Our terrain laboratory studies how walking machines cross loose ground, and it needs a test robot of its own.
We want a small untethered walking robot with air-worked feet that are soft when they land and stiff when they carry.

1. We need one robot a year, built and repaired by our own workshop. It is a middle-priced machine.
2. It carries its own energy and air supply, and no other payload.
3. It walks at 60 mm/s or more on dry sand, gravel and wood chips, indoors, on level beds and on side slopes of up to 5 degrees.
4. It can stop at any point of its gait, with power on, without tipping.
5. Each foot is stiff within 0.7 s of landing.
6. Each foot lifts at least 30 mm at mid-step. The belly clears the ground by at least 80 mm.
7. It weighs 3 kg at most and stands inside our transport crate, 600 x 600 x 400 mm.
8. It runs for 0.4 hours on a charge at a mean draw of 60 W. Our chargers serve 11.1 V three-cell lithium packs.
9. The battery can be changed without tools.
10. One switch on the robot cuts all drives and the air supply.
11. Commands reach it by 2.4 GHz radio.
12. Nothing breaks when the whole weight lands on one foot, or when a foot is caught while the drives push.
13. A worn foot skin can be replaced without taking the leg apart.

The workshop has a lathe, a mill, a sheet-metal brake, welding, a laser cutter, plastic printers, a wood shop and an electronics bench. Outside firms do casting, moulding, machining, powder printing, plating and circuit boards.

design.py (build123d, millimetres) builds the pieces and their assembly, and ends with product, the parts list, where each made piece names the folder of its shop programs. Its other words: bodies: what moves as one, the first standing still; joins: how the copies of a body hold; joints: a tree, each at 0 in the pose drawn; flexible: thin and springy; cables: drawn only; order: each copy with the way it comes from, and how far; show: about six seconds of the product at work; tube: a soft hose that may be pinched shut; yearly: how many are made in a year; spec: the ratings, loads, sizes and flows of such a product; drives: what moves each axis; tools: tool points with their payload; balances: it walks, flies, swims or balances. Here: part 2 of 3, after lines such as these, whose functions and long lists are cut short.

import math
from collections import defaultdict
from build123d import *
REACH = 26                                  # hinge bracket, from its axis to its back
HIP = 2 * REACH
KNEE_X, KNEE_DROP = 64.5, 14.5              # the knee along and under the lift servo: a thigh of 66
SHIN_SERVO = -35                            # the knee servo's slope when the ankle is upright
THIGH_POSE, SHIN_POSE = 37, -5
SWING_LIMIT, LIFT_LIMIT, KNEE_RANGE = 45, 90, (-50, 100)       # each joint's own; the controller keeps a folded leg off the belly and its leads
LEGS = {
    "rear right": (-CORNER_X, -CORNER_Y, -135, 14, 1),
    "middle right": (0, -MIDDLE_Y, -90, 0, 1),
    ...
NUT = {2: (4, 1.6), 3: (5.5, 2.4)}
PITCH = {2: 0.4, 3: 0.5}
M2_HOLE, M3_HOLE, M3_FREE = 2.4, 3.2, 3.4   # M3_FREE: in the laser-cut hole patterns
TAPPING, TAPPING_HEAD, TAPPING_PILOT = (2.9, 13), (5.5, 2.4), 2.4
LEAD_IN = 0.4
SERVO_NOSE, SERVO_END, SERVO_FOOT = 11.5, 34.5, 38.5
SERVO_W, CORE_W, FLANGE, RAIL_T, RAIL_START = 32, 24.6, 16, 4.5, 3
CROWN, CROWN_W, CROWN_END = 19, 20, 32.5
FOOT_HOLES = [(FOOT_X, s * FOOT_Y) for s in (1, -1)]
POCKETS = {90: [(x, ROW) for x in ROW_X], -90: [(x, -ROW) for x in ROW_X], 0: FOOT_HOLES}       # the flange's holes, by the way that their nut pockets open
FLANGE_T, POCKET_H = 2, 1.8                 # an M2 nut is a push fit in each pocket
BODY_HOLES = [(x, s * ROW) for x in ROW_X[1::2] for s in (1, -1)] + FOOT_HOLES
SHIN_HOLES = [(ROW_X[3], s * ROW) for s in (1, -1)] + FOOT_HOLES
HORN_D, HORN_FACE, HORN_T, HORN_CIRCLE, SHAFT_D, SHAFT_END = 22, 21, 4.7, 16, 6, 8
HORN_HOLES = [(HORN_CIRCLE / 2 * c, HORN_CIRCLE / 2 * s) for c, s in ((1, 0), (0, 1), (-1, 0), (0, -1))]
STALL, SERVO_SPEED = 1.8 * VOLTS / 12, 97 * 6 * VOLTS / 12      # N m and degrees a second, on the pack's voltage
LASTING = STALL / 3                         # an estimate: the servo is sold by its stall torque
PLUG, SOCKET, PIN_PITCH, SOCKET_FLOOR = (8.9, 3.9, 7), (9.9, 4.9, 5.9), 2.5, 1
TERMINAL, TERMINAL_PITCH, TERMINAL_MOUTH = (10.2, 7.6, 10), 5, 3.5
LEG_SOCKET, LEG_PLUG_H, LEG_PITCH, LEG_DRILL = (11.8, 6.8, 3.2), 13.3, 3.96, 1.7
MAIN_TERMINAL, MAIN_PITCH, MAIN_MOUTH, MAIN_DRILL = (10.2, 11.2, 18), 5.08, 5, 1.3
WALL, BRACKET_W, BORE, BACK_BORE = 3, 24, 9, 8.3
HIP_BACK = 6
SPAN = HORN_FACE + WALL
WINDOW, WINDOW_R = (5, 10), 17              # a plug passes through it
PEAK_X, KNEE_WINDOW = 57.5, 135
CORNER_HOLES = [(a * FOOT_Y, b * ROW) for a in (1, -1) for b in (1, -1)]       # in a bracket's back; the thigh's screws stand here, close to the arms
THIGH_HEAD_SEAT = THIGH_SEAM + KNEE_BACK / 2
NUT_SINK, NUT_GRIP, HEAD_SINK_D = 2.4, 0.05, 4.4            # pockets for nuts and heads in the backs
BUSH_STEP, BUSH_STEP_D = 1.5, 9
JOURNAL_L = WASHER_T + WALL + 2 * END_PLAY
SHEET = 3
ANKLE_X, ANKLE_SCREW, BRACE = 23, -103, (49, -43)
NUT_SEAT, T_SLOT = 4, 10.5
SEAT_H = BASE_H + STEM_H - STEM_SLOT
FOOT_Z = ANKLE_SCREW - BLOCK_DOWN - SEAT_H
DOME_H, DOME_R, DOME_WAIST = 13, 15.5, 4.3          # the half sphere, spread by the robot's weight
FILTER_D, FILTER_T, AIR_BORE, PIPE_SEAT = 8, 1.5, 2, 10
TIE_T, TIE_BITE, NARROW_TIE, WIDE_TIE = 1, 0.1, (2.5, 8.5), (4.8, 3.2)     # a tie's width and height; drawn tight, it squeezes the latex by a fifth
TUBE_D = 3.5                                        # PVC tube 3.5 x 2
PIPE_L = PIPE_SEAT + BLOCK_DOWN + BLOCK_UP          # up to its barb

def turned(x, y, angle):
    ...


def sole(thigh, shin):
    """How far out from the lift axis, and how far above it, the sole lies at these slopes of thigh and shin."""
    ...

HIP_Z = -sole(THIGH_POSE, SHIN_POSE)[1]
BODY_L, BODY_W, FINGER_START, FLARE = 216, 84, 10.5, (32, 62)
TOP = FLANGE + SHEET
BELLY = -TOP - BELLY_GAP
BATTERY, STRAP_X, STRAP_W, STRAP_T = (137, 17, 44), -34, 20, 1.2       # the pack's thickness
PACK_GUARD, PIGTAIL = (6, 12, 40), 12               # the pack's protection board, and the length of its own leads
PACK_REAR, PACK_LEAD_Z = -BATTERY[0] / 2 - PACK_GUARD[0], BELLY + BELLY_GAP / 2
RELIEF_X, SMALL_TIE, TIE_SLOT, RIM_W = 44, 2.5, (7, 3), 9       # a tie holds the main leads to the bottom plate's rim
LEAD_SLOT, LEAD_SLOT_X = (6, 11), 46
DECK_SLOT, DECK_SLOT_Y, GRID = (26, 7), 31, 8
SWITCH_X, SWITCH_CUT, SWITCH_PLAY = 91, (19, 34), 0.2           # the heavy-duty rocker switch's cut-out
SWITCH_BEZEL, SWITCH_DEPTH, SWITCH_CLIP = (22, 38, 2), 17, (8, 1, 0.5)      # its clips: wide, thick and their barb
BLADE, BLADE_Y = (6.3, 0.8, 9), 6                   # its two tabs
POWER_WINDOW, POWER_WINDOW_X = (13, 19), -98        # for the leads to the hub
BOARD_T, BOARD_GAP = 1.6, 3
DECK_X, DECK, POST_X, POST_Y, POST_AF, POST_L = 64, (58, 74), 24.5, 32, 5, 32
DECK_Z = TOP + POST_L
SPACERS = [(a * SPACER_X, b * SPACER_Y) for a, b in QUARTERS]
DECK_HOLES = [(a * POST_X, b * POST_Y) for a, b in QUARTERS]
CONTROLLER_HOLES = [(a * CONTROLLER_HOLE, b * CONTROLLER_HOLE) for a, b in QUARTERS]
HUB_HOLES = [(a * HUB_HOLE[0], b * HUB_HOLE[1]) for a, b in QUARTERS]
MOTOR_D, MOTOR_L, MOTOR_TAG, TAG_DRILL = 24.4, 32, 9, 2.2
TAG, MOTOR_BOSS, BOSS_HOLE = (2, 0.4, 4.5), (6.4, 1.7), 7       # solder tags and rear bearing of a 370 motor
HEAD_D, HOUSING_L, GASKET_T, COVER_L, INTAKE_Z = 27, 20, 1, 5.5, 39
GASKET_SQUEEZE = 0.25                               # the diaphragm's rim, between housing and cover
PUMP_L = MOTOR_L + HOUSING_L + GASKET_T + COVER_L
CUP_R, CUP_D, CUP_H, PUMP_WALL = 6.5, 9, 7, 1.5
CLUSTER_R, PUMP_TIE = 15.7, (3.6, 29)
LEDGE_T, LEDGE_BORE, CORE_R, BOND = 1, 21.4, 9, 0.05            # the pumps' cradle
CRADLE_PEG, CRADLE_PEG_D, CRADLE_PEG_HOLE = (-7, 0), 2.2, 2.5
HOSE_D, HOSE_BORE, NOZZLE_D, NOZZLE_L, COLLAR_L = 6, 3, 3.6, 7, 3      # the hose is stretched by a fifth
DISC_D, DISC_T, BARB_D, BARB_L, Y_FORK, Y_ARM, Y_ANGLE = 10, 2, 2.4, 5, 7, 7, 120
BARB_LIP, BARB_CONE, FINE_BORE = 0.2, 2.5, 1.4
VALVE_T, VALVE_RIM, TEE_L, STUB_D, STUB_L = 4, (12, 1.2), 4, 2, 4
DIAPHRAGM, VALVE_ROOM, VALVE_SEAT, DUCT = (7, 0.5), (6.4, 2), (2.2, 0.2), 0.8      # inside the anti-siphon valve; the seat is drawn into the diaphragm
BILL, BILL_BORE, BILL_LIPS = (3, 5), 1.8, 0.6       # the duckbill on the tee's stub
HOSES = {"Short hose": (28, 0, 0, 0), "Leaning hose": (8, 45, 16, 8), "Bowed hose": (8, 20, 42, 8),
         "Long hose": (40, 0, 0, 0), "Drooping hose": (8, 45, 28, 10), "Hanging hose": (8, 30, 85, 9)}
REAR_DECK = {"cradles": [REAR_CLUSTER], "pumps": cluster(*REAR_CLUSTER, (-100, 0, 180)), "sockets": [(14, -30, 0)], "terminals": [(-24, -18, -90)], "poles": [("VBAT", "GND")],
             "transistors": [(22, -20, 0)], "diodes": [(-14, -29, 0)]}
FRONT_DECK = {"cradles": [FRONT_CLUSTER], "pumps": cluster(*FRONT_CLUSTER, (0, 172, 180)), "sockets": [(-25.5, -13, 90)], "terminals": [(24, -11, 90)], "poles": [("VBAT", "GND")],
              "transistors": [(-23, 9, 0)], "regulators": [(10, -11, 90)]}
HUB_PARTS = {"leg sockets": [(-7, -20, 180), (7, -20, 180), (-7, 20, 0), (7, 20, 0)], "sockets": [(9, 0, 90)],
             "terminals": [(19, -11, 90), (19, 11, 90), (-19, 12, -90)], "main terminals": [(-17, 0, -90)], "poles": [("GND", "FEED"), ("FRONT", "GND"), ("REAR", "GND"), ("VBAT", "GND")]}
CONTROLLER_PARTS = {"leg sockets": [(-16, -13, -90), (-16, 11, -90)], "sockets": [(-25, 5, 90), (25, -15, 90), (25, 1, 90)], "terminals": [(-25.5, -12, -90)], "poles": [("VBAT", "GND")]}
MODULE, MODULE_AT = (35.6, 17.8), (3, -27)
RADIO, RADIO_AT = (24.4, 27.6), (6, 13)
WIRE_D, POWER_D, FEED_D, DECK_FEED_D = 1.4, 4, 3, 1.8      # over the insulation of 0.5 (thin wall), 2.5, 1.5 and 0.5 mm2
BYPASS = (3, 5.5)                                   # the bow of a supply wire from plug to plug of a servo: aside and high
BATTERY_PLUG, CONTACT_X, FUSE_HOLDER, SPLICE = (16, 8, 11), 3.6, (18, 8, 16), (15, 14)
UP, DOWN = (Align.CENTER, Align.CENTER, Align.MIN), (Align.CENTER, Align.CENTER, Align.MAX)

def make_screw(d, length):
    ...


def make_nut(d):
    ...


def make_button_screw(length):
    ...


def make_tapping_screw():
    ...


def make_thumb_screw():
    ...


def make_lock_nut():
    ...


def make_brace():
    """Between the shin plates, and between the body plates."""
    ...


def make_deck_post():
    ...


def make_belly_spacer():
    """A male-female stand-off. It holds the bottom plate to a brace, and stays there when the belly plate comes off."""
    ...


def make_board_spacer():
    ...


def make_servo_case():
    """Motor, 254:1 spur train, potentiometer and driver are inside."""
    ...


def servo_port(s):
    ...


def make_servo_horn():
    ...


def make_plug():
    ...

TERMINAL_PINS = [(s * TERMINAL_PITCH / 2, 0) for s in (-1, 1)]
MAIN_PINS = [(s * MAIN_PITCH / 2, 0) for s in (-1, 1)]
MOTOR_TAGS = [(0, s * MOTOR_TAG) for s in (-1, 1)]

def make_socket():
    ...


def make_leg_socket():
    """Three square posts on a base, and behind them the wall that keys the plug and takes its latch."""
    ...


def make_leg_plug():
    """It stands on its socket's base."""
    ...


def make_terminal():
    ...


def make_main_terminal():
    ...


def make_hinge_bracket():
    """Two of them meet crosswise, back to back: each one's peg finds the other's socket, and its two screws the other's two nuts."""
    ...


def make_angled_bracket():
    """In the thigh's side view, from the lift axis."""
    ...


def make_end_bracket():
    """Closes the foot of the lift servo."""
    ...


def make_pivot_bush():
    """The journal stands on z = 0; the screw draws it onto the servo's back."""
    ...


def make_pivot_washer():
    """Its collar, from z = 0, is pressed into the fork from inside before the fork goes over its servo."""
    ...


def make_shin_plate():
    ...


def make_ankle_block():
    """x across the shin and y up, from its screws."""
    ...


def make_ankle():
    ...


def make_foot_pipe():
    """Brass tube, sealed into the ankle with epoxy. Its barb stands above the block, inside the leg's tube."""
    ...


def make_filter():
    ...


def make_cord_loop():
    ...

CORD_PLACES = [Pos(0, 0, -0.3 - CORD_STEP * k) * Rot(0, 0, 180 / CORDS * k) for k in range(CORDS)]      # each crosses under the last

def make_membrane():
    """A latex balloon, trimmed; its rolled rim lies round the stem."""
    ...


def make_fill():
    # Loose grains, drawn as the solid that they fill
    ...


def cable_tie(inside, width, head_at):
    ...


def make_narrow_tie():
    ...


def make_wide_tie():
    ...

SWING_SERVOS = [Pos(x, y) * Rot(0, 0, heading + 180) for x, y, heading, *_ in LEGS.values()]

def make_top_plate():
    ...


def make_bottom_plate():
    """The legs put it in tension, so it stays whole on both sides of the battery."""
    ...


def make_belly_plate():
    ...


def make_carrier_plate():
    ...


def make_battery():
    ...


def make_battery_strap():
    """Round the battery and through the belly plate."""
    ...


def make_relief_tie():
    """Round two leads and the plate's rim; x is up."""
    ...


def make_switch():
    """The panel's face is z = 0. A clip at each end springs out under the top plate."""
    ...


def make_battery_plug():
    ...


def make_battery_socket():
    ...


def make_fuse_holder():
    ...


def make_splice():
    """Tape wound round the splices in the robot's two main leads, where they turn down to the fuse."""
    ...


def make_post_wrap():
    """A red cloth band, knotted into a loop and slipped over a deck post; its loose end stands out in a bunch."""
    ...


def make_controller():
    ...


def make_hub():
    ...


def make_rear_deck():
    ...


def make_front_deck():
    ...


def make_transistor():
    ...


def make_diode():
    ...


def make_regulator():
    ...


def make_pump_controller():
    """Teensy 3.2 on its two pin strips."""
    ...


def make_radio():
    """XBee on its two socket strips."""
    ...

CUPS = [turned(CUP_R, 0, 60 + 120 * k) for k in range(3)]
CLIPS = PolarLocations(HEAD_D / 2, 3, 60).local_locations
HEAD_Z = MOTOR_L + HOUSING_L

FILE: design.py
def make_pump_motor():
    """With its eccentric and the rocking plate that works the cups."""
    with BuildPart() as motor:
        Cylinder(MOTOR_D / 2, MOTOR_L, align=UP)
        fillet(motor.edges().sort_by(Axis.Z)[0], 0.5)
        Cylinder(MOTOR_BOSS[0] / 2, MOTOR_BOSS[1], align=DOWN)
        with Locations(MOTOR_TAGS):
            Box(*TAG, align=DOWN)
        with Locations((0, 0, MOTOR_L)):
            Cylinder(1, 4, align=UP)
        with Locations((1.5, 0, MOTOR_L + 3)):
            Cylinder(4, 3, align=UP)
        with Locations((3, 0, MOTOR_L + 5)):
            Cylinder(0.8, 7, rotation=(0, -20, 0), align=UP)
        with BuildSketch(Plane.XY.offset(HEAD_Z - CUP_H)):
            with PolarLocations(CUP_R / 2, 3, 60):
                SlotCenterToCenter(CUP_R, 4.5)
        extrude(amount=-2)
    return motor.part


def make_pump_housing():
    with BuildPart() as housing:
        with Locations((0, 0, MOTOR_L)):
            Cylinder(HEAD_D / 2, HOUSING_L, align=UP)
        with Locations(Plane.YZ.shift_origin((0, 0, INTAKE_Z))):
            Cylinder(HOSE_D / 2, HEAD_D / 2 + COLLAR_L, align=UP)
            Cylinder(NOZZLE_D / 2, HEAD_D / 2 + COLLAR_L + NOZZLE_L, align=UP)
            Cylinder(AIR_BORE / 2, HEAD_D, align=UP, mode=Mode.SUBTRACT)
        with Locations((0, 0, MOTOR_L + PUMP_WALL)):
            Cylinder(HEAD_D / 2 - PUMP_WALL, HOUSING_L, align=UP, mode=Mode.SUBTRACT)
            Hole(1.1, 2 * PUMP_WALL)
    return housing.part


def make_pump_diaphragm():
    """Three cups, each with its check valve."""
    with BuildPart() as diaphragm:
        with Locations((0, 0, HEAD_Z)):
            Cylinder(HEAD_D / 2, GASKET_T + GASKET_SQUEEZE, align=UP)
        with Locations([(x, y, HEAD_Z - CUP_H) for x, y in CUPS]):
            Cone(CUP_D / 2 - 1, CUP_D / 2, CUP_H, align=UP)
            with Locations((0, 0, 1)):
                Cone(CUP_D / 2 - 1.7, CUP_D / 2 - 0.7, CUP_H - 1 + GASKET_T + GASKET_SQUEEZE, align=UP, mode=Mode.SUBTRACT)
            with Locations((0, 2.2)):
                Cylinder(0.5, 4, mode=Mode.SUBTRACT)
    return diaphragm.part


def make_pump_cover():
    with BuildPart() as cover:
        with Locations((0, 0, PUMP_L)):
            Cylinder(HEAD_D / 2, COVER_L, align=DOWN)
            fillet(cover.edges().sort_by(Axis.Z)[-1], 0.6)
            with Locations(CLIPS):
                Box(2, 2, 5, mode=Mode.SUBTRACT)
            Cylinder(HOSE_D / 2, COLLAR_L, align=UP)
            Cylinder(NOZZLE_D / 2, COLLAR_L + NOZZLE_L, align=UP)
            Hole(AIR_BORE / 2)
        with Locations((0, 0, PUMP_L - COVER_L)):
            Cylinder(CUP_R + 2, 2.5, align=UP, mode=Mode.SUBTRACT)
    return cover.part


def make_pump_cradle():
    """Screwed to the deck. Three ledges keep the cans off the copper, and the cans are bonded and tied to the core between them."""
    seats = PolarLocations(CLUSTER_R, 3).local_locations
    with BuildPart() as cradle:
        with BuildSketch():
            Circle(CORE_R)
            with Locations(seats):
                Circle(MOTOR_D / 2 + BOND, mode=Mode.SUBTRACT)
        extrude(amount=MOTOR_L)
        chamfer(cradle.edges().group_by(Axis.Z)[-1], LEAD_IN)
        with BuildSketch():
            Circle(CORE_R)
            with Locations(seats):
                Circle(MOTOR_D / 2 + BOND)
                Circle(LEDGE_BORE / 2, mode=Mode.SUBTRACT)
        extrude(amount=LEDGE_T)
        with Locations(CRADLE_PEG):
            Cylinder(CRADLE_PEG_D / 2, BOARD_T, align=DOWN)
        chamfer(cradle.edges().sort_by(Axis.Z)[0], LEAD_IN)
        with Locations(Rot(180, 0, 0)):
            CounterSinkHole(TAPPING_PILOT / 2, M3_HOLE / 2, depth=TAPPING[1], counter_sink_angle=90)
    return cradle.part


def make_pump_tie():
    with BuildSketch() as motors:
        RegularPolygon(CLUSTER_R, 3)
        offset(amount=MOTOR_D / 2)
    return cable_tie(motors.sketch.rotate(Axis.Z, 60), PUMP_TIE[0], CLUSTER_R / 2 + MOTOR_D / 2)


def hose_end(start, radius, bend, end):
    return Pos(radius, 0, start) * Rot(0, bend, 0) * Pos(-radius, 0, end)


def make_hose(start, radius, bend, end):
    """Silicone hose as it lies: it starts along +z and bends toward +x."""
    with BuildPart() as hose:
        with BuildSketch() as ring:
            Circle(HOSE_D / 2)
            Circle(HOSE_BORE / 2, mode=Mode.SUBTRACT)
        extrude(amount=start)
        if bend:
            revolve(Pos(0, 0, start) * ring.sketch, Axis((radius, 0, start), (0, 1, 0)), bend)
            extrude(hose_end(start, radius, bend, 0) * ring.sketch, amount=end)
    return hose.part


def spigot(d, length):
    """A barb along +z."""
    with BuildPart() as barbed:
        Cylinder(d / 2, length - BARB_CONE, align=UP)
        with Locations((0, 0, length)):
            Cone(d / 2 + BARB_LIP, d / 2 - BARB_LIP, BARB_CONE, align=DOWN)
    return barbed.part


def fitting(disc, arms):
    """A barbed fitting: a stem for the hose under its disc, and arms (root, length) for the thin tubes."""
    with BuildPart() as body:
        Cylinder(DISC_D / 2, disc, align=UP)
        add(spigot(NOZZLE_D, NOZZLE_L), rotation=(180, 0, 0))
        for root, length in arms:
            with Locations(root):
                Cylinder(TUBE_D / 2 + 0.25 * (length > Y_ARM), length, align=UP)
                add(spigot(BARB_D, length + BARB_L))
        Cylinder(AIR_BORE / 2, NOZZLE_L, align=DOWN, mode=Mode.SUBTRACT)
        for root, length in arms:
            with Locations(root):
                Cylinder(FINE_BORE / 2 + 0.05 * (length > Y_ARM), length + BARB_L, align=UP, mode=Mode.SUBTRACT)
    return body.part


TEE_ARM, VALVE_ARM = (Pos(), TEE_L / 2), (Pos(), VALVE_T + 1)
Y_RUN, Y_BRANCH = (Pos(), Y_FORK + 3), (Pos(0, 0, Y_FORK) * Rot(0, Y_ANGLE, 0), Y_ARM)


def make_anti_siphon_valve():
    """A duct leads from the hose to the ring round the seat. The diaphragm has the open air behind it: the pump's pressure lifts it, the foot's vacuum can't."""
    (room_d, room_h), ring = VALVE_ROOM, DISC_D / 2 - DUCT
    face = VALVE_T / 2 + DIAPHRAGM[1]
    with BuildPart() as valve:
        add(fitting(VALVE_T, [(Pos(0, 0, VALVE_T), VALVE_ARM[1] - VALVE_T)]))
        with BuildSketch(Plane.XY, Plane.XY.offset(VALVE_T - VALVE_RIM[1])):        # the rims of its two shells
            Circle(VALVE_RIM[0] / 2)
            Circle(ring, mode=Mode.SUBTRACT)
        extrude(amount=VALVE_RIM[1])
        with Locations((0, 0, face - DIAPHRAGM[1] / 2)):
            Cylinder(room_d / 2, room_h, mode=Mode.SUBTRACT)
            Cylinder(DIAPHRAGM[0] / 2, DIAPHRAGM[1], mode=Mode.SUBTRACT)
        with Locations((0, 0, face - VALVE_SEAT[1])):
            Cylinder(VALVE_SEAT[0] / 2, room_h / 2, align=UP)
            Cylinder(FINE_BORE / 2, VALVE_T, align=UP, mode=Mode.SUBTRACT)
        Cylinder(AIR_BORE / 2, DUCT, align=UP, mode=Mode.SUBTRACT)
        with BuildSketch(Plane.XZ):
            Polygon((0, DUCT / 2), (ring + DUCT / 2, DUCT / 2), (ring + DUCT / 2, face + DUCT + 0.2), (room_d / 4, face + DUCT + 0.2), (room_d / 4, face + DUCT / 2),
                    (ring - DUCT / 2, face + DUCT / 2), (ring - DUCT / 2, DUCT + 0.2), (0, DUCT + 0.2), align=None)
        extrude(amount=DUCT, both=True, mode=Mode.SUBTRACT)
        with Locations(Plane(origin=(-DISC_D / 2, 0, VALVE_T / 2 - DUCT / 2), z_dir=(-1, 0, 0))):       # vent
            Hole(DUCT / 4, DISC_D / 4)
    return valve.part


def make_valve_diaphragm():
    with BuildPart() as diaphragm:
        with Locations((0, 0, VALVE_T / 2)):
            Cylinder(DIAPHRAGM[0] / 2, DIAPHRAGM[1], align=UP)
    return diaphragm.part


def make_tee():
    with BuildPart() as tee:
        Cylinder(TEE_L / 2, TEE_L)
        for turn in (0, 180):
            add(spigot(BARB_D, TEE_L / 2 + BARB_L), rotation=(turn, 0, 0))
        with Locations(Plane.YZ):
            Cylinder(STUB_D / 2, STUB_L, align=UP)
            Cylinder(FINE_BORE / 2 - 0.1, STUB_L, align=UP, mode=Mode.SUBTRACT)
        Hole(FINE_BORE / 2)
    return tee.part


def duckbill(d, length, lips):
    with BuildPart() as bill:
        with BuildSketch(Plane.XZ):
            Polygon((-d, 0), (d, 0), (d, BILL[1] / 3), (d / 2, BILL[1] / 2), (lips / 2, length), (-lips / 2, length), (-d / 2, BILL[1] / 2), (-d, BILL[1] / 3), align=None)
        extrude(amount=d, both=True)
        Cylinder(d / 2, length, align=UP, mode=Mode.INTERSECT)
    return bill.part


def make_relief_valve():
    """A duckbill, stretched over the tee's stub. Its lips are drawn shut: pressure parts them, and vacuum draws them tighter."""
    with BuildPart() as valve:
        add(duckbill(*BILL, BILL_LIPS))
        add(duckbill(BILL_BORE, BILL[1] - BILL_LIPS / 2, BILL_LIPS / 6), mode=Mode.SUBTRACT)
    return valve.part


def make_y_piece():
    return fitting(DISC_T, [Y_RUN, Y_BRANCH])


# ======== Places, bodies, joins and the order of assembly
PLACES, PLACE = defaultdict(list), {}
bodies, joins, joints, drives, order, cables = defaultdict(list), [], [], [], [], []
BODY, OVER = Pos(0, 0, HIP_Z), Rot(180, 0, 0)
X, Y, Z = Vector(1, 0, 0), Vector(0, 1, 0), Vector(0, 0, 1)


def put(piece, place, body="body"):
    PLACES[piece].append(place)
    copy = f"{piece}-{len(PLACES[piece])}"
    PLACE[copy] = place
    bodies[body].append(copy)
    return copy


def at(frame, *point):
    return (frame * Pos(*point)).position


def along(frame, way):
    return (at(frame, way) - frame.position).normalized()


def step(copies, frame=None, way=Z, travel=25):
    """One step of the assembly: the copies come in from that way of the frame."""
    copies = [copies] if isinstance(copies, str) else copies
    return {"put": copies, "from": along(frame, way), "travel": travel} if frame is not None else {"put": copies}


# The hub and the controller have lock nuts, and the belly's thumb screws go in dry; every other screw gets a thread locker that is safe on plastics.
def screw_down(piece, face, holes, body="body"):
    """Screws whose heads lie on a face, driven against its z."""
    return step([put(piece, face * Pos(*hole), body) for hole in holes], face)


def sunk_nuts(bracket, x, holes, body):
    """M2 nuts, pushed into the pockets of a bracket's back from its inner face at x."""
    floor = PLACE[bracket] * Plane.YZ.offset(x + NUT_SINK).location
    nuts = [put("Nut M2", floor * Pos(*hole, -NUT[2][1]), body) for hole in holes]
    joins.extend([nut, bracket, "press"] for nut in nuts)
    return step(nuts, floor, -Z, 6)


def servo_joint(name, case, horn, case_body, horn_body, bracket, holes, limits, axis):
    """A servo with nuts behind those holes of its flanges, and the fork on it. Gives the unit, the step that seats the fork's washer, and those that close the joint."""
    unit = [put("Servo case", case, case_body), put("Servo horn", horn, horn_body)]
    loading = [step([put("Nut M2", case * Pos(*hole, z) * Rot(0, 0, way), case_body) for hole in row if hole in holes for z in (FLANGE - FLANGE_T - NUT[2][1], FLANGE_T - FLANGE)],
                    case * Rot(0, 0, way), X, 8) for way, row in POCKETS.items() if set(row) & set(holes)]
    order.append({"group": f"{name} servo", "steps": [step(unit), *loading]})
    washer, back = put("Pivot washer", horn * Pos(0, 0, -SPAN), horn_body), case * Pos(0, 0, -CROWN) * OVER
    joins.append([washer, bracket, "press"])
    closing = [step(put("Pivot bush", back, case_body), back), screw_down("Screw M2x6", horn * Pos(0, 0, SPAN), HORN_HOLES, horn_body),
               screw_down("Screw M3x12", back * Pos(0, 0, JOURNAL_L + 2 * BUSH_STEP), [(0, 0)], case_body)]
    on, moves = (case_body, horn_body) if case_body == "body" else (horn_body, case_body)
    joints.append({"name": name, "type": "hinge", "on": on, "moves": moves, "at": case.position, "axis": axis, "range": limits})
    drives.append({"joint": name, "by": unit, "rated": LASTING, "peak": STALL, "speed": SERVO_SPEED, "brake": False})
    return unit, step(washer, horn, Z, 6), closing


def plug_in(host, place, body="body", piece="Plug", high=PLUG[2], pitch=PIN_PITCH):
    """Gives the end of a lead: its body, the plug's back, and the pitch of its wires."""
    plug = put(piece, place, body)
    joins.append([plug, host, "press"])
    plugging.append(step(plug, place, travel=8))
    return body, place * Pos(0, 0, high), pitch


def build_foot(name, shin, body, side):
    """Ankle, cords, coffee and latex, on the block that goes between the shin plates."""
    foot = shin * Pos(ANKLE_X, FOOT_Z) * Rot(-90, 0, 0)
    seat = shin * Pos(ANKLE_X, ANKLE_SCREW) * Rot(0, 90, 0)
    ankle, felt, fill, latex = (put(piece, foot, body) for piece in ("Ankle", "Filter", "Fill", "Membrane"))
    cords = [put("Cord loop", foot * place, body) for place in CORD_PLACES]
    ties = [put("Narrow tie", foot * Pos(0, 0, NARROW_TIE[1]) * Rot(0, 0, 105 * side), body), put("Wide tie", foot * Pos(0, 0, WIDE_TIE[1]) * Rot(0, 0, -75 * side), body)]
    pipe, block = put("Foot pipe", foot * Pos(0, 0, SEAT_H - PIPE_SEAT), body), put("Ankle block", seat, body)
    nuts = [put("Nut M3", seat * Rot(0, 90 * s, 0) * Pos(0, 0, FLANGE - NUT_SEAT - NUT[3][1]), body) for s in (1, -1)]
    # Epoxy holds pipe, block, filter and cords. The foot is tried for leaks before the block covers the pipe's joint.
    # The latex has a sealant that peels off: cut the ties to change it.
    joins.extend([[copy, ankle, "glue"] for copy in (pipe, felt, block, latex, *cords)] + [[tie, latex, "tie"] for tie in ties])
    order.append({"group": f"{name} foot", "steps": [
        step(ankle), step(pipe, foot, Z, 12), step(felt, foot, -Z, 10), *[step(cord, foot, -Z, 20) for cord in cords], step(latex, foot, -Z, 40),
        {"put": [fill], "in_place": "poured"},      # by a funnel, under the stretched rim
        {"put": ties, "in_place": "tied"}, step(block, foot, Z, 40), step(nuts, seat, Z, 10)]})
    return foot


def build_leg(name, x, y, heading, swing, side):
    hip_body, thigh_body, shin_body = (f"{name} {link}" for link in ("hip", "thigh", "shin"))
    root = BODY * Pos(x, y) * Rot(0, 0, heading)
    hip = root * Rot(0, 0, swing)
    lift = hip * Pos(HIP, 0, 0) * Rot(90, 0, 0)
    thigh = lift * Rot(0, 0, THIGH_POSE)
    knee = thigh * Pos(KNEE_X, -KNEE_DROP)
    shin = knee * Rot(0, 0, SHIN_POSE - THIGH_POSE)
    hand = OVER if side > 0 else Pos()
    cases = [root * Rot(0, 0, 180), thigh * hand, shin * Rot(0, 0, SHIN_SERVO) * hand]
    swing_fork, lift_fork = put("Hinge bracket", hip, hip_body), put("Hinge bracket", lift * Rot(0, 0, 180), hip_body)
    end, angled = put("End bracket", thigh, thigh_body), put("Angled bracket", thigh, thigh_body)
    swing_unit, swing_washer, swing_closing = servo_joint(
        f"{name} swing", cases[0], hip, "body", hip_body, swing_fork, BODY_HOLES, [-SWING_LIMIT - swing, SWING_LIMIT - swing], Z)
    lift_unit, lift_washer, lift_closing = servo_joint(
        f"{name} lift", cases[1], lift * hand, thigh_body, hip_body, lift_fork, FOOT_HOLES, [-LIFT_LIMIT - THIGH_POSE, LIFT_LIMIT - THIGH_POSE], along(lift, Z))
    knee_unit, knee_washer, knee_closing = servo_joint(
        f"{name} knee", cases[2], knee * hand, shin_body, thigh_body, angled, SHIN_HOLES, list(KNEE_RANGE), along(lift, Z))
    faces = lambda frame: [frame * turn * Pos(0, 0, FLANGE + SHEET) for turn in (Pos(), OVER)]

    order.append({"group": hip_body, "steps": [
        step(swing_fork), step(lift_fork, hip, X), *[sunk_nuts(bracket, REACH - HIP_BACK, HORN_HOLES[::2], hip_body) for bracket in (swing_fork, lift_fork)],
        *[screw_down("Screw M2x10", PLACE[bracket] * Plane.YZ.offset(REACH - HIP_BACK + NUT_SINK).location * OVER, HORN_HOLES[1::2], hip_body) | {"travel": 14} for bracket in (swing_fork, lift_fork)],
        swing_washer, lift_washer]})
    order.append({"group": thigh_body, "steps": [
        step(end), sunk_nuts(end, SERVO_FOOT, CORNER_HOLES, thigh_body), step(angled, thigh, X),
        screw_down("Screw M2x6", thigh * Plane.YZ.offset(THIGH_HEAD_SEAT).location, CORNER_HOLES, thigh_body) | {"travel": 12}, knee_washer,
        step(f"@{name} lift servo", thigh, -X), *[screw_down("Screw M2x8", face, FOOT_HOLES, thigh_body) for face in faces(thigh)]]})
    foot = build_foot(name, shin, shin_body, side)
    right, left = faces(cases[2])[::-side]
    outer = lambda s, *point: shin * Pos(*point, s * (FLANGE + SHEET)) * (Pos() if s > 0 else OVER)
    order.append({"group": shin_body, "steps": [
        step(f"@{name} knee servo"), step(put("Shin plate", shin * Pos(0, 0, FLANGE), shin_body), shin), screw_down("Screw M2x8", right, SHIN_HOLES, shin_body),
        step(put("Brace", shin * Pos(*BRACE, -FLANGE), shin_body), shin, -Z), step(f"@{name} foot", shin, -Z),
        step([put("Screw M3x10", outer(1, *BRACE), shin_body), put("Screw M3x12", outer(1, ANKLE_X, ANKLE_SCREW), shin_body)], shin),
        step(put("Shin plate", shin * Pos(0, 0, -FLANGE - SHEET), shin_body), shin, -Z), screw_down("Screw M2x8", left, SHIN_HOLES, shin_body),
        step([put("Screw M3x10", outer(-1, *BRACE), shin_body), put("Screw M3x12", outer(-1, ANKLE_X, ANKLE_SCREW), shin_body)], shin, -Z)]})
    mounting = [step(f"@{hip_body}", hip, X, 40), *swing_closing, step(f"@{thigh_body}", lift, X, 40), *lift_closing, step(f"@{shin_body}", cases[2], X, 40), *knee_closing]
    port = lambda k, s, body: plug_in((swing_unit, lift_unit, knee_unit)[k][0], cases[k] * servo_port(s * side), body)
    plugs = [port(0, -1, "body"), port(0, 1, "body"), port(1, 1, thigh_body), port(1, -1, thigh_body), port(2, -1, shin_body)]
    return {"root": root, "hip": hip, "lift": lift, "thigh": thigh, "knee": knee, "shin": shin, "foot": foot, "mounting": mounting, "plugs": plugs}


def build_board(piece, place, parts, module=None):
    """A board with what is soldered to it. Gives the steps, and the copies by kind."""
    top, bare = place * Pos(0, 0, BOARD_T), put(piece, place)
    spot = lambda x, y, turn=0: top * Pos(x, y) * Rot(0, 0, turn)
    fitted = {kind: [put(name, spot(*where)) for where in parts.get(kind, [])] for kind, name in
              (("sockets", "Socket"), ("leg sockets", "Leg socket"), ("terminals", "Terminal"), ("main terminals", "Main terminal"),
               ("transistors", "Transistor"), ("diodes", "Diode"), ("regulators", "Regulator"))}
    soldered = sum(fitted.values(), []) + ([put(module[0], spot(*module[1]))] if module else [])
    joins.extend([copy, bare, "solder"] for copy in soldered)
    return [step(bare), step(soldered, top)], parts | fitted | {"board": bare}


def build_deck(piece, x, parts, module=None):
    """The pumps are bonded and tied in their cradle before their tags are soldered, so that these carry no load."""
    place = BODY * Pos(x, 0, DECK_Z)
    steps, fitted = build_board(piece, place, parts, module)
    spot = lambda x, y, turn, z: place * Pos(x, y, BOARD_T + z) * Rot(0, 0, turn)
    middle = spot(*parts["cradles"][0], 0)
    cradle, tie = put("Pump cradle", middle), put("Pump tie", middle * Pos(0, 0, LEDGE_T + PUMP_TIE[1]) * Rot(0, 0, 180))
    pumps = [[put(f"Pump {part}", spot(*where, LEDGE_T)) for part in ("motor", "housing", "diaphragm", "cover")] for where in parts["pumps"]]
    joins.extend(join for motor, *_ in pumps for join in ([motor, cradle, "glue"], [tie, motor, "tie"], [motor, fitted["board"], "solder"]))
    order.append({"group": piece, "steps": [*steps, step(cradle, place), screw_down("Tapping screw", middle * Pos(0, 0, -BOARD_T) * OVER, [(0, 0)]),
                                            *[step(pump, place, travel=70) for pump in pumps], {"put": [tie], "in_place": "tied"}]})
    # Low heads, so that a USB plug reaches the pump controller
    return [step(f"@{piece}", BODY), screw_down("Button screw", place * Pos(0, 0, BOARD_T), DECK_HOLES) | {"travel": 80}], fitted | {"pumps": pumps}


def mount_board(piece, x, z, holes, parts, screw, module=None):
    """A board on spacers, bolted through the top plate."""
    place = BODY * Pos(x, 0, z + BOARD_GAP)
    steps, fitted = build_board(piece, place, parts, module)
    order.append({"group": piece, "steps": steps})
    return [step([put("Board spacer", BODY * Pos(x + u, v, z)) for u, v in holes], BODY), step(f"@{piece}", BODY), screw_down(screw, place * Pos(0, 0, BOARD_T), holes),
            step([put("Lock nut", BODY * Pos(x + u, v, FLANGE) * OVER) for u, v in holes], BODY, -Z)], fitted


plugging, plumbing = [], []
legs = {name: build_leg(name, *leg) for name, leg in LEGS.items()}
swing_holes = lambda s: [(at(servo, *hole).X, s * at(servo, *hole).Y) for servo in SWING_SERVOS for hole in BODY_HOLES]
top_plate, switch = put("Top plate", BODY * Pos(0, 0, FLANGE)), put("Switch", BODY * Pos(SWITCH_X, 0, TOP))
post_holes = [(s * DECK_X + x, y) for s in (-1, 1) for x, y in DECK_HOLES]
posts = [put("Deck post", BODY * Pos(*hole, TOP)) for hole in post_holes]
hub_steps, hub = mount_board("Hub", -DECK_X, TOP, HUB_HOLES, HUB_PARTS, "Screw M3x12")
controller_steps, controller = mount_board("Controller", 0, TOP + SHEET, CONTROLLER_HOLES, CONTROLLER_PARTS, "Screw M3x16", ("Radio", RADIO_AT))
rear_steps, rear = build_deck("Rear deck", -DECK_X, REAR_DECK)
front_steps, front = build_deck("Front deck", DECK_X, FRONT_DECK, ("Pump controller", MODULE_AT))
bottom_plate, belly = put("Bottom plate", BODY * Pos(0, 0, -TOP)), BODY * Pos(0, 0, BELLY)
battery, belly_plate = put("Battery", belly), put("Belly plate", belly * Pos(0, 0, -SHEET))
straps = [put("Battery strap", belly * Pos(STRAP_X, 0)), put("Front strap", belly * Pos(-STRAP_X, 0))]
pack_place = BODY * Pos(PACK_REAR - PIGTAIL - BATTERY_PLUG[2], 0, PACK_LEAD_Z) * Rot(0, 90, 0) * Rot(0, 0, 90)
pack_plug = put("Battery plug", pack_place)
wrap = put("Post wrap", PLACE[posts[2]])
joins += [[switch, top_plate, "snap"], *[[strap, held, "tie"] for strap in straps for held in (battery, belly_plate)], [wrap, posts[2], "tie"]]
order += [
    {"group": "top", "steps": [step(top_plate), step(switch, BODY), step(posts, BODY), screw_down("Screw M3x10", BODY * Pos(0, 0, FLANGE) * OVER, post_holes),
                               step([put("Brace", BODY * Pos(*hole, -FLANGE)) for hole in SPACERS], BODY, -Z), screw_down("Screw M3x10", BODY * Pos(0, 0, TOP), SPACERS),
                               step(put("Carrier plate", BODY * Pos(0, 0, TOP)), BODY), *controller_steps, *hub_steps]},
    {"group": "belly", "steps": [step(belly_plate), step(battery, BODY), step(pack_plug, BODY), {"put": straps, "in_place": "tied"}]},
    step(bottom_plate),
    *[step(f"@{name} swing servo", BODY) for name in legs],
    screw_down("Screw M2x8", BODY * Pos(0, 0, -TOP) * OVER, swing_holes(-1)),
    step("@top", BODY, travel=50), screw_down("Screw M2x8", BODY * Pos(0, 0, TOP), swing_holes(1)),
    step([put("Belly spacer", belly * Pos(*hole)) for hole in SPACERS], BODY, -Z),
    *[each for leg in legs.values() for each in leg["mounting"]],
]


# ======== Leads and tubes. The thin air tubes stand among the cables, without their 2 mm bore
def via(body, frame, point, way, across=Y):
    """A point on a lead's way, with its heading and the side on which the three wires lie."""
    return body, at(frame, *point), along(frame, Vector(way)), along(frame, Vector(across))


def run(d, finish, points):
    cables.append({"d": d, "finish": finish, "through": [[body, point, way] for body, point, way, *_ in points]})


def lead(start, points, end, wires=(-1, 0, 1), twist=1):
    """A ribbon of wires from one plug to another, each wire from a pin to the pin of the same number."""
    path, sides = [via(*start[:2], (0, 0, 0), Z, X), *points, via(*end[:2], (0, 0, 0), -Z, X)], []
    close = WIRE_D + 0.1
    gathering = close + start[2] - PIN_PITCH        # wires from a wide plug come together in two steps
    for (body, point, way, across), pitch in zip(path, [start[2], gathering, *[close] * (len(points) - 1), end[2]]):
        across = (across - way * across.dot(way)).normalized() * pitch
        sides.append(-across if sides and across.dot(sides[-1]) < 0 else across)
    if sides[-1].dot(along(end[1], X)) < 0:         # the far plug faces the other way: the ribbon makes half a turn at the point twist
        sides = [*sides[:twist], path[twist][2].cross(sides[twist]), *[-side for side in sides[twist + 1:]]]
    for wire in wires:
        run(WIRE_D, "black plastic", [(body, point + side * wire, way) for (body, point, way, _), side in zip(path, sides)])


def bypass(first, second):
    """Ground and plus run on unbroken, in a bow behind a servo's two plugs. These hang on soldered tails; the joints and their sleeves are left off"""
    (body, a, pitch), b = first, second[1]
    for pin, side in ((-1, -1), (0, 1)):
        top = (at(a, pin * pitch, side * BYPASS[0], BYPASS[1]) + at(b, pin * pitch, side * BYPASS[0], BYPASS[1])) / 2
        run(WIRE_D, "black plastic", [via(body, a, (pin * pitch, 0, 0), Z), (body, top, (b.position - a.position).normalized()), via(body, b, (pin * pitch, 0, 0), -Z)])


def flowing(first, points, last):
    """Points on the body between two ends, each headed from its neighbour to its neighbour."""
    spots = [first[1], *[at(BODY, *point) for point in points], last[1]]
    return [first, *[("body", b, ((b - a).normalized() + (c - b).normalized()).normalized()) for a, b, c in zip(spots, spots[1:], spots[2:])], last]


def on_body(point, way, across=Y):
    return via("body", BODY, point, way, across)


def socket(copy):
    return plug_in(copy, PLACE[copy] * Pos(0, 0, SOCKET_FLOOR))


def leg_socket(copy):
    return plug_in(copy, PLACE[copy] * Pos(0, 0, LEG_SOCKET[2]), "body", "Leg plug", LEG_PLUG_H, LEG_PITCH)


def pole(board, k, plus, way, out=1):
    """The mouth of a board's screw terminal, at its plus or at its ground, so far out from its pins; way = 1 goes in."""
    leads, high = (TERMINAL_PINS, TERMINAL_MOUTH) if k < len(board["terminals"]) else (MAIN_PINS, MAIN_MOUTH)
    x, _ = leads[[net != "GND" for net in board["poles"][k]].index(plus)]
    return via("body", PLACE[(board["terminals"] + board["main terminals"])[k]], (x, -out, high), (0, way, 0))

# The electrics
# 11.1 V, 20 A fused: protected pack (25 A), its own plug, the outer plug, fuse, main switch (35 A DC; the stop: it cuts every drive),
#   the hub's 24 A terminal; silicone leads of 2.5 mm2. The gait takes about 5 A, for 25 minutes. A whole tripod stalled, with the other
#   in the air and a deck running, takes 23 A, which the blade fuse passes for minutes; what takes more opens the fuse or the pack's board.
#   The pack is charged in place, through the outer plug. To change it, pull its own plug under the tail and undo four thumb screws:
#   it drops out on the belly plate, and the long leads stay in the frame.
# 11.1 V, 14 A at most: hub to the controller's terminal (16 A), 1.5 mm2, behind a fuse of 12 A; a diode there opens that fuse if the wires are swapped.
# 11.1 V, 1 A: hub to each deck's terminal, 0.5 mm2, behind a resettable fuse of 1.5 A, 24 V.
# 18 servos, each with its own bridge, potentiometer and processor; 2.3 A at stall on a full pack, 1.5 A a leg at most in the gait.
#   One three-wire loom (ground, 11.1 V, 1 Mbit/s bus; 0.5 mm2) feeds each leg, 6.9 A with all three stalled, by a 10 A plug behind a fuse of 8 A, 125 V:
#   the rear and middle legs from the hub, the front ones from the controller. It goes on from swing to lift and from lift to knee.
#   Only the bus passes through the servos. The supply bows past their plugs, so that no 3 A contact carries more than its own servo's 2.3 A,
#   and every joint keeps its full torque. The tails in those plugs are 0.35 mm2.
# Signals, 5 V at most: ground and bus from controller to hub, and the two arched leads. These have the small plugs, which don't fit a leg's
#   socket; no small socket on any board carries the supply.
# Three pumps of 0.25 A on each deck, switched by its transistor, with a flyback diode and a lamp.
# 5 V, 0.1 A: the front deck's regulator, for the pump controller. That takes the gait's phase from the controller by the front
#   arched lead, and drives the rear deck's gate back through it and on by the rear one.
# 5 V and 3.3 V, 0.2 A: on the controller, for processor, radio and the low-voltage buzzer. The 5 V regulator loses 1.5 W at most, into the ground planes.
hub_side = lambda x, s: [on_body((-DECK_X + x, s * 27.5, 47), (0, s, 0), X), on_body((-DECK_X + x, s * 35, 39), (0, 0, -1), X),
                         on_body((-DECK_X + x, s * DECK_SLOT_Y, TOP), (0, 0, -1), X)]
to_corner = lambda a, s: [on_body((a * 76, s * 28, 2), (a * 0.7, -s * 0.1, -0.7), (1, -a * s, 0))]
to_middle = lambda s: [on_body((-46, s * 33, 4), (1, s * 0.2, -0.1), Z), on_body((-12, s * 46, 0), (1, s * 0.6, -0.4), (1, 0, 1))]
over_controller = lambda s: [on_body((-6, s * 11, 51), (1, 0, 0.1)), on_body((38, s * 10, 45), (1, 0, -0.2)), on_body((64, s * 21, 35), (0.5, s * 0.6, -0.6), (1, -s, 0)),
                             on_body((DECK_X + 6, s * DECK_SLOT_Y, TOP), (0, 0, -1), X)]
FEEDS = {
    "rear right": (hub["leg sockets"][0], hub_side(-7, -1) + to_corner(-1, -1)), "middle right": (hub["leg sockets"][1], hub_side(7, -1) + to_middle(-1)),
    "rear left": (hub["leg sockets"][2], hub_side(-7, 1) + to_corner(-1, 1)), "middle left": (hub["leg sockets"][3], hub_side(7, 1) + to_middle(1)),
    "front right": (controller["leg sockets"][0], over_controller(-1) + to_corner(1, -1)), "front left": (controller["leg sockets"][1], over_controller(1) + to_corner(1, 1)),
}
for name, leg in legs.items():
    s, hip, thigh, shin = LEGS[name][4], f"{name} hip", f"{name} thigh", f"{name} shin"
    plugs, window = leg["plugs"], leg["knee"] * Rot(0, 0, KNEE_WINDOW) * Pos(WINDOW_R, 0)
    lead(leg_socket(FEEDS[name][0]), FEEDS[name][1] + [
        via("body", leg["root"], (-LEAD_SLOT_X, 0, -TOP + 1), (0, 0, -1)), via("body", leg["root"], (-31, s * 3, -31), (1, 0, 0))], plugs[0], twist=-4)
    lead(plugs[1], [
        via(hip, leg["hip"], (8, -s * 10, -36), (1, 0, 0)), via(hip, leg["hip"], (34, -s * 11, -16), (0.2, 0, 1)),
        via(hip, leg["lift"], (-WINDOW_R, 0, s * (HORN_FACE + WALL / 2)), (0, 0, s)),
        via(hip, leg["lift"], (-2, -12, s * 34), (1, -0.3, 0), Z)], plugs[2])
    lead(plugs[3], [
        via(thigh, leg["thigh"], (27, 17, s * 25), (1, 0.5, -s * 0.4), Z), via(thigh, leg["thigh"], (45, 17, s * 14), (1, -0.3, 0), Z),
        via(thigh, leg["thigh"], (52, 5, s * 13), (0.1, -1, 0.1 * s), X), via(thigh, window, (0, 0, s * (HORN_FACE + WALL / 2)), (0, 0, s)),
        via(thigh, leg["knee"], (-9, -10, s * 36), (0.5, -1, 0), Z)], plugs[4])
    bypass(*plugs[:2])
    bypass(*plugs[2:4])
lead(socket(hub["sockets"][0]), [on_body((-41, 2, 46), (1, 0, 0.1))], socket(controller["sockets"][0]))
lead(socket(controller["sockets"][1]), [on_body((25, -22, 85), (0, -0.1, 1), X), on_body((-11, -28, 114), (-1, 0, 0)), on_body((-48, -31, 88), (-0.2, 0, -1), X)], socket(rear["sockets"][0]), (-1, 1))
lead(socket(controller["sockets"][2]), [on_body((21, 4, 78), (-0.3, 0.1, 1)), on_body((10, 10, 108), (-0.1, 0, 1)), on_body((22, 2, 123), (1, -0.8, 0), (1, 1, 0)), on_body((36, -12, 100), (0.15, -0.1, -1))], socket(front["sockets"][0]))

# Main leads. They turn up round the tail from the pack's own plug, and run forward between the plates.
# The outer plug lies on them behind the middle leg; the taped bend and the fuse holder hang beside the body, on the robot's side of the plug.
fuse_place, splice_place, plug_place = BODY * Pos(81, -59.5, 6) * Rot(0, 100, 0), BODY * Pos(74, -57.5, 34) * Rot(0, 50, 0), BODY * Pos(42, -57.5, 28) * Rot(0, -130, 0) * Rot(0, 0, 90)
fuse_holder, splice = put("Fuse holder", fuse_place), put("Splice", splice_place)
battery_plug, battery_socket, pack_socket = put("Battery plug", plug_place), put("Battery socket", plug_place * OVER), put("Battery socket", pack_place * OVER)
relief = BODY * Pos(RELIEF_X, (RIM_W - BODY_W) / 2, (SHEET + POWER_D) / 2 - TOP) * Rot(0, -90, 0)
relief_tie = put("Relief tie", relief)
joins += [[battery_plug, battery_socket, "press"], [pack_plug, pack_socket, "press"], [relief_tie, bottom_plate, "tie"]]
tied = lambda s: via("body", relief, (SHEET / 2, s * POWER_D / 2, 0), (0, 0, 1))
contact = lambda s, half, place=plug_place: via("body", place, (s * CONTACT_X, 0, half * BATTERY_PLUG[2]), (0, 0, -1))       # s = -1: plus, at the plug's flat side
fuse_end = lambda s, out=4: via("body", fuse_place, (s * (FUSE_HOLDER[0] / 2 + out), 0, 0), (1, 0, 0))
tab = lambda s, way: via("body", PLACE[switch], (-BLADE[0] / 2, s * BLADE_Y, -SWITCH_DEPTH - BLADE[2] / 2), (way, 0, 0))       # by flag receptacles, not drawn
cell = lambda s: on_body((PACK_REAR, s * CONTACT_X, PACK_LEAD_Z), (-1, 0, 0))
round_tail = lambda s: [contact(s, -1, pack_place), on_body((-122, s * CONTACT_X, -12), (0, 0, 1)), on_body((-109, s * CONTACT_X - 2, 1), (1, -0.3, 0))]
taped = lambda s, side: via("body", splice_place, (s * SPLICE[0] / 2, side * POWER_D / 2, 0), (1, 0, 0))
run(POWER_D, "red plastic", [cell(-1), contact(-1, 1, pack_place)])
run(POWER_D, "black plastic", [cell(1), contact(1, 1, pack_place)])
run(POWER_D, "red plastic", round_tail(-1)[:2] + flowing(round_tail(-1)[2], [(-88, -15, -7), (-66, -27, -10), (-12, -38, -10), (16, -50, -3), (24, -59, 11)], contact(-1, 1)))
run(POWER_D, "black plastic", round_tail(1)[:2] + flowing(round_tail(1)[2], [(-86, -10, -2), (-66, -22, -4), (-14, -28, -4), (14, -40, 0), (25, -51, 11)], contact(1, 1)))
run(POWER_D, "red plastic", [contact(-1, -1), taped(-1, -1), taped(1, -1), fuse_end(-1), fuse_end(-1, -4)])
run(POWER_D, "red plastic", [fuse_end(1, -4)] + flowing(fuse_end(1), [(72, -58, -18), (57, -45, -13.5)], tied(-1))
    + flowing(tied(-1), [(25, -39, -13.8), (13, -26, -13), (27, -14, -11), (66, -14, -7)], tab(-1, 1))[1:])
run(POWER_D, "red plastic", flowing(tab(1, -1), [(66, 14, -6), (-50, 18, -9), (-84, 13, -2), (POWER_WINDOW_X - 2, 3, TOP - 3)], pole(hub, 3, True, 1, 7)) + [pole(hub, 3, True, 1)])
run(POWER_D, "black plastic", [contact(1, -1), taped(-1, 1)] + flowing(taped(1, 1), [(83, -52, 14), (78, -52, -4), (68, -49, -13), (56, -38, -13.5)], tied(1))
    + flowing(tied(1), [(29, -32, -7), (8, -20, 4), (-50, -16, 4), (-84, -12, 4), (POWER_WINDOW_X - 2, -3, TOP - 3)], pole(hub, 3, False, 1, 7))[1:] + [pole(hub, 3, False, 1)])
for plus, s, finish in ((True, -1, "red plastic"), (False, 1, "black plastic")):
    run(FEED_D, finish, [pole(hub, 0, plus, -1), pole(controller, 0, plus, 1)])
    run(DECK_FEED_D, finish, flowing(pole(hub, 1, plus, -1), [(-32, 18 + s, 41), (0, 21 + s, 46), (36, 18 + s, 43), (70, 4 + s, 38), (99, -8 + 2 * s, 45)], pole(front, 0, plus, 1)))
    run(DECK_FEED_D, finish, flowing(pole(hub, 2, plus, -1), [(-98, 10 - 2 * s, 36), (-103, -10 - 2 * s, 48)], pole(rear, 0, plus, 1)))

# The air. Each foot hangs on its own pump's intake and on the outlet of a pump of the other tripod:
# a running deck draws its three feet down to -69 kPa in half a second, and what it draws loosens the other three.
# A pump at rest lets air through forward; the anti-siphon valve on its outlet, shut below +20 kPa, keeps that off the jammed foot.
# The relief valve in each crossing tube limits the loose foot to +7 kPa, and lets out whatever has leaked in.
# foot: pump, intake hose and its roll, roll of the Y, outlet hose and the way it leans
PUMPS = {
    "middle right": (rear["pumps"][0], "Long hose", 0, 200, "Short hose", 0),
    "front left": (rear["pumps"][1], "Drooping hose", 0, 180, "Bowed hose", 0),
    "rear left": (rear["pumps"][2], "Hanging hose", 0, 180, "Leaning hose", 180),
    "front right": (front["pumps"][0], "Long hose", 0, 180, "Leaning hose", 180),
    "middle left": (front["pumps"][1], "Drooping hose", 0, 180, "Short hose", 0),
    "rear right": (front["pumps"][2], "Short hose", 0, 180, "Short hose", 0),
}
valves, forks = {}, {}
for name, (pump, intake, roll, y_roll, outlet, lean) in PUMPS.items():
    frame = PLACE[pump[0]]
    side, top = frame * Pos(HEAD_D / 2 + COLLAR_L, 0, INTAKE_Z) * Rot(0, 90, 0) * Rot(0, 0, roll), frame * Pos(0, 0, PUMP_L + COLLAR_L) * Rot(0, 0, lean)
    forks[name], valves[name] = side * hose_end(*HOSES[intake]) * Rot(0, 0, y_roll), top * hose_end(*HOSES[outlet])
    for nozzle, start, hose, end, unit in ((pump[1], side, intake, forks[name], ["Y piece"]), (pump[3], top, outlet, valves[name], ["Anti-siphon valve", "Valve diaphragm"])):
        hose, unit = put(hose, start), [put(piece, end) for piece in unit]
        joins += [[hose, nozzle, "press"], [unit[0], hose, "press"]]
        plumbing += [step(hose, start, travel=9), step(unit, end, travel=9)]
barb = lambda place, arm, way: via("body", place * arm[0], (0, 0, arm[1] + BARB_L - 1), (0, 0, way))
# outlet of one foot's pump, the foot that it loosens, the point at which the relief valve hangs, and the tube's way
CROSSINGS = [
    ("middle right", "front right", 1, [(-49, -14, 161), (-22, -18, 140), (23, -24, 123), (69, -26, 117), (107, -12, 114)]),
    ("rear left", "middle left", 0, [(-53, 16, 161), (-34, 25, 138), (-22, 30, 116)]),
    ("front left", "rear right", 1, [(-16, 8, 150), (6, 0, 136), (19, -4, 116)]),
    ("rear right", "front left", 0, [(45, -6, 173), (21, -2, 184), (-1, 4, 169), (-7, 11, 139), (-3, 11, 110)]),
    ("front right", "rear left", 1, [(57, 12, 161), (33, 22, 150), (-6, 34, 131), (-48, 36, 112), (-96, 32, 98), (-132, 16, 88)]),
    ("middle left", "middle right", 0, [(42, 19, 168), (17, 13, 168), (-6, 0, 150), (-17, -10, 114), (-7, -18, 90), (17, -25, 86), (33, -30, 101), (28, -34, 129), (1, -40, 140), (-29, -46, 131), (-56, -50, 116)]),
]
for source, foot, k, points in CROSSINGS:
    path = flowing(barb(valves[source], VALVE_ARM, 1), points, barb(forks[foot], Y_BRANCH, -1))
    _, middle, way = path[k + 1]
    tee = Plane(middle, (Z - way * way.Z).normalized(), way).location
    stub, bill = put("Tee", tee), put("Relief valve", tee * Plane.YZ.offset(TEE_L / 2).location)
    joins.append([bill, stub, "press"])
    plumbing += [step(stub, tee, X, 8), step(bill, tee, X, 4)]
    run(TUBE_D, "white plastic", path[:k + 1] + [barb(tee * OVER, TEE_ARM, -1)])
    run(TUBE_D, "white plastic", [barb(tee, TEE_ARM, 1)] + path[k + 2:])
# foot: the tube's way over the body, and how far its loop stands off the knee
FALLS = {
    "rear right": ([(-22, -22, 66), (-60, -58, 45), (-100, -84, 36)], 0), "middle right": ([(-62, -106, 58)], 4), "front right": ([(162, -6, 84), (160, -52, 62)], 20),
    "rear left": ([(-134, 26, 27), (-137, 64, 35)], 4), "middle left": ([(-12, 60, 56), (-4, 100, 44)], 4), "front left": ([(40, 42, 64), (100, 70, 48)], 4),
}
for name, (points, loop) in FALLS.items():
    leg, s, hip, thigh, shin = legs[name], LEGS[name][4], f"{name} hip", f"{name} thigh", f"{name} shin"
    run(TUBE_D, "white plastic", flowing(barb(forks[name], Y_RUN, 1), points, via(hip, leg["hip"], (34.5, s * 4, 14), (0, 0, -1))) + [
        via(hip, leg["hip"], (34.5, s * 4, -10), (0, 0, -1)),
        via(thigh, leg["thigh"], (19, -28, -s * 4), (1, -0.25, 0)), via(thigh, leg["thigh"], (49.4, -9, -s * 4), (0.35, 1, 0)), via(thigh, leg["thigh"], (57, 4, -s * 4), (1, 1, 0)),
        via(shin, leg["shin"], (24 + loop * 0.6, 18 + loop * 0.8, -s * 4), (1, -0.25, 0)), via(shin, leg["shin"], (52 + loop, -10 + loop * 0.6, -s * 2), (0, -1, 0)),
        via(shin, leg["shin"], (BRACE[0] - 7, BRACE[1] + 1, 0), (-0.5, -1, 0)),
        *[via(shin, leg["foot"], (0, 0, SEAT_H - PIPE_SEAT + PIPE_L + z), (0, 0, -1)) for z in (BARB_L, 0)]])
order += [*plugging[:-3], step(wrap, BODY, travel=40), *rear_steps, *front_steps, *plugging[-3:], *plumbing,
          step(fuse_holder, BODY, -Y), step(battery_socket, BODY, -Y), {"put": [splice], "in_place": "wound"}, {"put": [relief_tie], "in_place": "tied"},
          step(battery_plug, plug_place, Z, 8),         # the long leads are laid through the empty frame
          step("@belly", BODY, -Z, 60), screw_down("Thumb screw", belly * Pos(0, 0, -SHEET) * OVER, SPACERS), step(pack_socket, pack_place, -Z, 8)]


# ======== The gait: alternating tripods, 3 seconds a cycle, each standing foot on a straight line
STRIDE, STEP_HEIGHT, CYCLE, SPREAD = 104, 35, 3, 14       # SPREAD: the corner legs' swing at mid-stance
TUCK = 34       # a middle foot carries nearly half the robot; it walks so much further in than it stands, to keep its lift servo under the lasting torque
TRIPOD = ("front right", "rear right", "middle left")


def leg_angles(name, forward, up):
    """The three joints' values that move the foot so far from its place at mid-stance."""
    corner, _, heading, swing, _ = LEGS[name]
    out, down = sole(THIGH_POSE, SHIN_POSE)
    x, y = turned(HIP + out - (0 if corner else TUCK), 0, heading + max(-SPREAD, min(swing, SPREAD)))
    goal, thigh, shin = (math.hypot(x + forward, y) - HIP, down + up), THIGH_POSE, SHIN_POSE
    for _ in range(8):
        now, a, b = (Vector(sole(thigh + i, shin + j)) for i, j in ((0, 0), (1, 0), (0, 1)))
        miss, a, b = Vector(goal) - now, a - now, b - now
        thigh, shin = thigh + miss.cross(b).Z / a.cross(b).Z, shin + a.cross(miss).Z / a.cross(b).Z
    values = math.degrees(math.atan2(y, x + forward)) - heading - swing, thigh - THIGH_POSE, shin - SHIN_POSE - thigh + THIGH_POSE
    return {f"{name} {joint}": round(value, 1) for joint, value in zip(("swing", "lift", "knee"), values)}


def gait(phase):
    move = {}
    for name in LEGS:
        t = (phase + (0.25 if name in TRIPOD else 0.75)) % 1
        move |= leg_angles(name, STRIDE * (0.5 - 2 * t), 0) if t <= 0.5 else leg_angles(name, STRIDE * (2 * t - 1.5), STEP_HEIGHT * math.sin(2 * math.pi * (t - 0.5)))
    return move


tucking = [leg_angles("middle right", 0, up) | leg_angles("middle left", 0, up) for up in (STEP_HEIGHT, 0)]
show = [{"move": move, "seconds": CYCLE / 8, "steady": True} for move in tucking + [gait(k / 8) for k in range(15)]]

if __name__ == "__main__":
    copies = lambda piece, shape: [place * shape for place in PLACES[piece]]
    assembly = Compound(children=[
        *copies("Bottom plate", make_bottom_plate()),  # Bottom plate
        *copies("Top plate", make_top_plate()),  # Top plate
        *copies("Belly plate", make_belly_plate()),  # Belly plate
        *copies("Carrier plate", make_carrier_plate()),  # Carrier plate
        *copies("Belly spacer", make_belly_spacer()),  # Belly spacer
        *copies("Board spacer", make_board_spacer()),  # Board spacer
        *copies("Brace", make_brace()),  # Brace
        *copies("Deck post", make_deck_post()),  # Deck post
        *copies("Servo case", make_servo_case()),  # Servo case
        *copies("Servo horn", make_servo_horn()),  # Servo horn
        *copies("Hinge bracket", make_hinge_bracket()),  # Hinge bracket
        *copies("Angled bracket", make_angled_bracket()),  # Angled bracket
        *copies("End bracket", make_end_bracket()),  # End bracket
        *copies("Pivot bush", make_pivot_bush()),  # Pivot bush
        *copies("Pivot washer", make_pivot_washer()),  # Pivot washer
        *copies("Shin plate", make_shin_plate()),  # Shin plate
        *copies("Ankle block", make_ankle_block()),  # Ankle block
        *copies("Ankle", make_ankle()),  # Ankle
        *copies("Foot pipe", make_foot_pipe()),  # Foot pipe
        *copies("Filter", make_filter()),  # Filter
        *copies("Cord loop", make_cord_loop()),  # Cord loop
        *copies("Fill", make_fill()),  # Fill
        *copies("Membrane", make_membrane()),  # Membrane
        *copies("Narrow tie", make_narrow_tie()),  # Narrow tie
        *copies("Wide tie", make_wide_tie()),  # Wide tie
        *copies("Controller", make_controller()),  # Controller
        *copies("Hub", make_hub()),  # Hub
        *copies("Rear deck", make_rear_deck()),  # Rear deck
        *copies("Front deck", make_front_deck()),  # Front deck
        *copies("Radio", make_radio()),  # Radio
        *copies("Regulator", make_regulator()),  # Regulator
        *copies("Pump controller", make_pump_controller()),  # Pump controller
        *copies("Transistor", make_transistor()),  # Transistor
        *copies("Diode", make_diode()),  # Diode
        *copies("Socket", make_socket()),  # Socket
        *copies("Plug", make_plug()),  # Plug
        *copies("Leg socket", make_leg_socket()),  # Leg socket
        *copies("Leg plug", make_leg_plug()),  # Leg plug
        *copies("Terminal", make_terminal()),  # Terminal
        *copies("Main terminal", make_main_terminal()),  # Main terminal
        *copies("Battery", make_battery()),  # Battery
        *copies("Battery strap", make_battery_strap()),  # Battery strap
        *copies("Front strap", make_battery_strap()),  # Front strap
        *copies("Relief tie", make_relief_tie()),  # Relief tie
        *copies("Battery plug", make_battery_plug()),  # Battery plug
        *copies("Battery socket", make_battery_socket()),  # Battery socket
        *copies("Fuse holder", make_fuse_holder()),  # Fuse holder
        *copies("Splice", make_splice()),  # Splice
        *copies("Switch", make_switch()),  # Switch
        *copies("Post wrap", make_post_wrap()),  # Post wrap
        *copies("Pump motor", make_pump_motor()),  # Pump motor
        *copies("Pump housing", make_pump_housing()),  # Pump housing
        *copies("Pump diaphragm", make_pump_diaphragm()),  # Pump diaphragm
        *copies("Pump cover", make_pump_cover()),  # Pump cover
        *copies("Pump cradle", make_pump_cradle()),  # Pump cradle
        *copies("Pump tie", make_pump_tie()),  # Pump tie
        *copies("Short hose", make_hose(*HOSES["Short hose"])),  # Short hose
        *copies("Leaning hose", make_hose(*HOSES["Leaning hose"])),  # Leaning hose
        *copies("Bowed hose", make_hose(*HOSES["Bowed hose"])),  # Bowed hose
        *copies("Long hose", make_hose(*HOSES["Long hose"])),  # Long hose
        *copies("Drooping hose", make_hose(*HOSES["Drooping hose"])),  # Drooping hose
        *copies("Hanging hose", make_hose(*HOSES["Hanging hose"])),  # Hanging hose
        *copies("Anti-siphon valve", make_anti_siphon_valve()),  # Anti-siphon valve
        *copies("Valve diaphragm", make_valve_diaphragm()),  # Valve diaphragm
        *copies("Tee", make_tee()),  # Tee
        *copies("Relief valve", make_relief_valve()),  # Relief valve
        *copies("Y piece", make_y_piece()),  # Y piece
        *copies("Screw M2x6", make_screw(2, 6)),  # Screw M2x6
        *copies("Screw M2x8", make_screw(2, 8)),  # Screw M2x8
        *copies("Screw M2x10", make_screw(2, 10)),  # Screw M2x10
        *copies("Tapping screw", make_tapping_screw()),  # Tapping screw
        *copies("Button screw", make_button_screw(8)),  # Button screw
        *copies("Thumb screw", make_thumb_screw()),  # Thumb screw
        *copies("Screw M3x10", make_screw(3, 10)),  # Screw M3x10
        *copies("Screw M3x12", make_screw(3, 12)),  # Screw M3x12
        *copies("Screw M3x16", make_screw(3, 16)),  # Screw M3x16
        *copies("Nut M2", make_nut(2)),  # Nut M2
        *copies("Nut M3", make_nut(3)),  # Nut M3
        *copies("Lock nut", make_lock_nut()),  # Lock nut
    ])


def made(name, material, finish, **more):
    return {name: {"folder": name.lower().replace(" ", "_"), "material": material, "finish": finish, **more}}


def bought(name, sold_as, material, finish, grams, **more):
    return {name: {"bought": sold_as, "material": material, "finish": finish, "grams": grams, **more}}


def tapped(d, x, y, start, end, male=False):
    return {"male": male, "d": d, "pitch": PITCH[d], "from": [x, y, start], "to": [x, y, end]}


SERVO = "Dynamixel AX-18A servo 12 V 1.8 N m, with horn"
PUMP = "miniature diaphragm air pump, 370 motor, piped intake, 12 V 0.25 A, 2.5 l/min, -80 kPa"
ANTI_SIPHON = "vented diaphragm anti-siphon valve, opens at 20 kPa, barbs for 3 and 2 mm"
BLACK, PALE, CLEAR = "black plastic", "#e9e6df plastic", "#dfe3e8 plastic"
soles = [at(leg["foot"], 0, 0, -DOME_H) for leg in legs.values()]
product = {
    "name": "Six-legged walker with granular jamming feet",
    "yearly": 1,        # a laboratory's own build
    "pieces": {
        **made("Bottom plate", "acrylic", BLACK), **made("Top plate", "acrylic", BLACK), **made("Belly plate", "acrylic", BLACK),
        **made("Carrier plate", "acrylic", BLACK), **made("Shin plate", "acrylic", BLACK),
        **made("Hinge bracket", "PA12", BLACK), **made("Angled bracket", "PA12", BLACK), **made("End bracket", "PA12", BLACK),
        **made("Pivot bush", "aluminium 6061-T6", "black anodised"), **made("Pivot washer", "acetal (POM)", BLACK),
        **made("Pump cradle", "PA12", BLACK), **made("Board spacer", "acetal (POM)", BLACK), **made("Foot pipe", "brass C360", "brass"),
        **made("Brace", "aluminium 6061-T6", "black anodised"), **made("Deck post", "brass C360", "brass"),
        **made("Ankle block", "PLA", "white plastic"), **made("Ankle", "PLA", "#94949a plastic"), **made("Filter", "felt", "white felt"),
        **made("Controller", "FR4", "#15171a plastic"), **made("Hub", "FR4", "#15171a plastic"),
        **made("Rear deck", "FR4", "#c08a45 plastic"), **made("Front deck", "FR4", "#c08a45 plastic"),
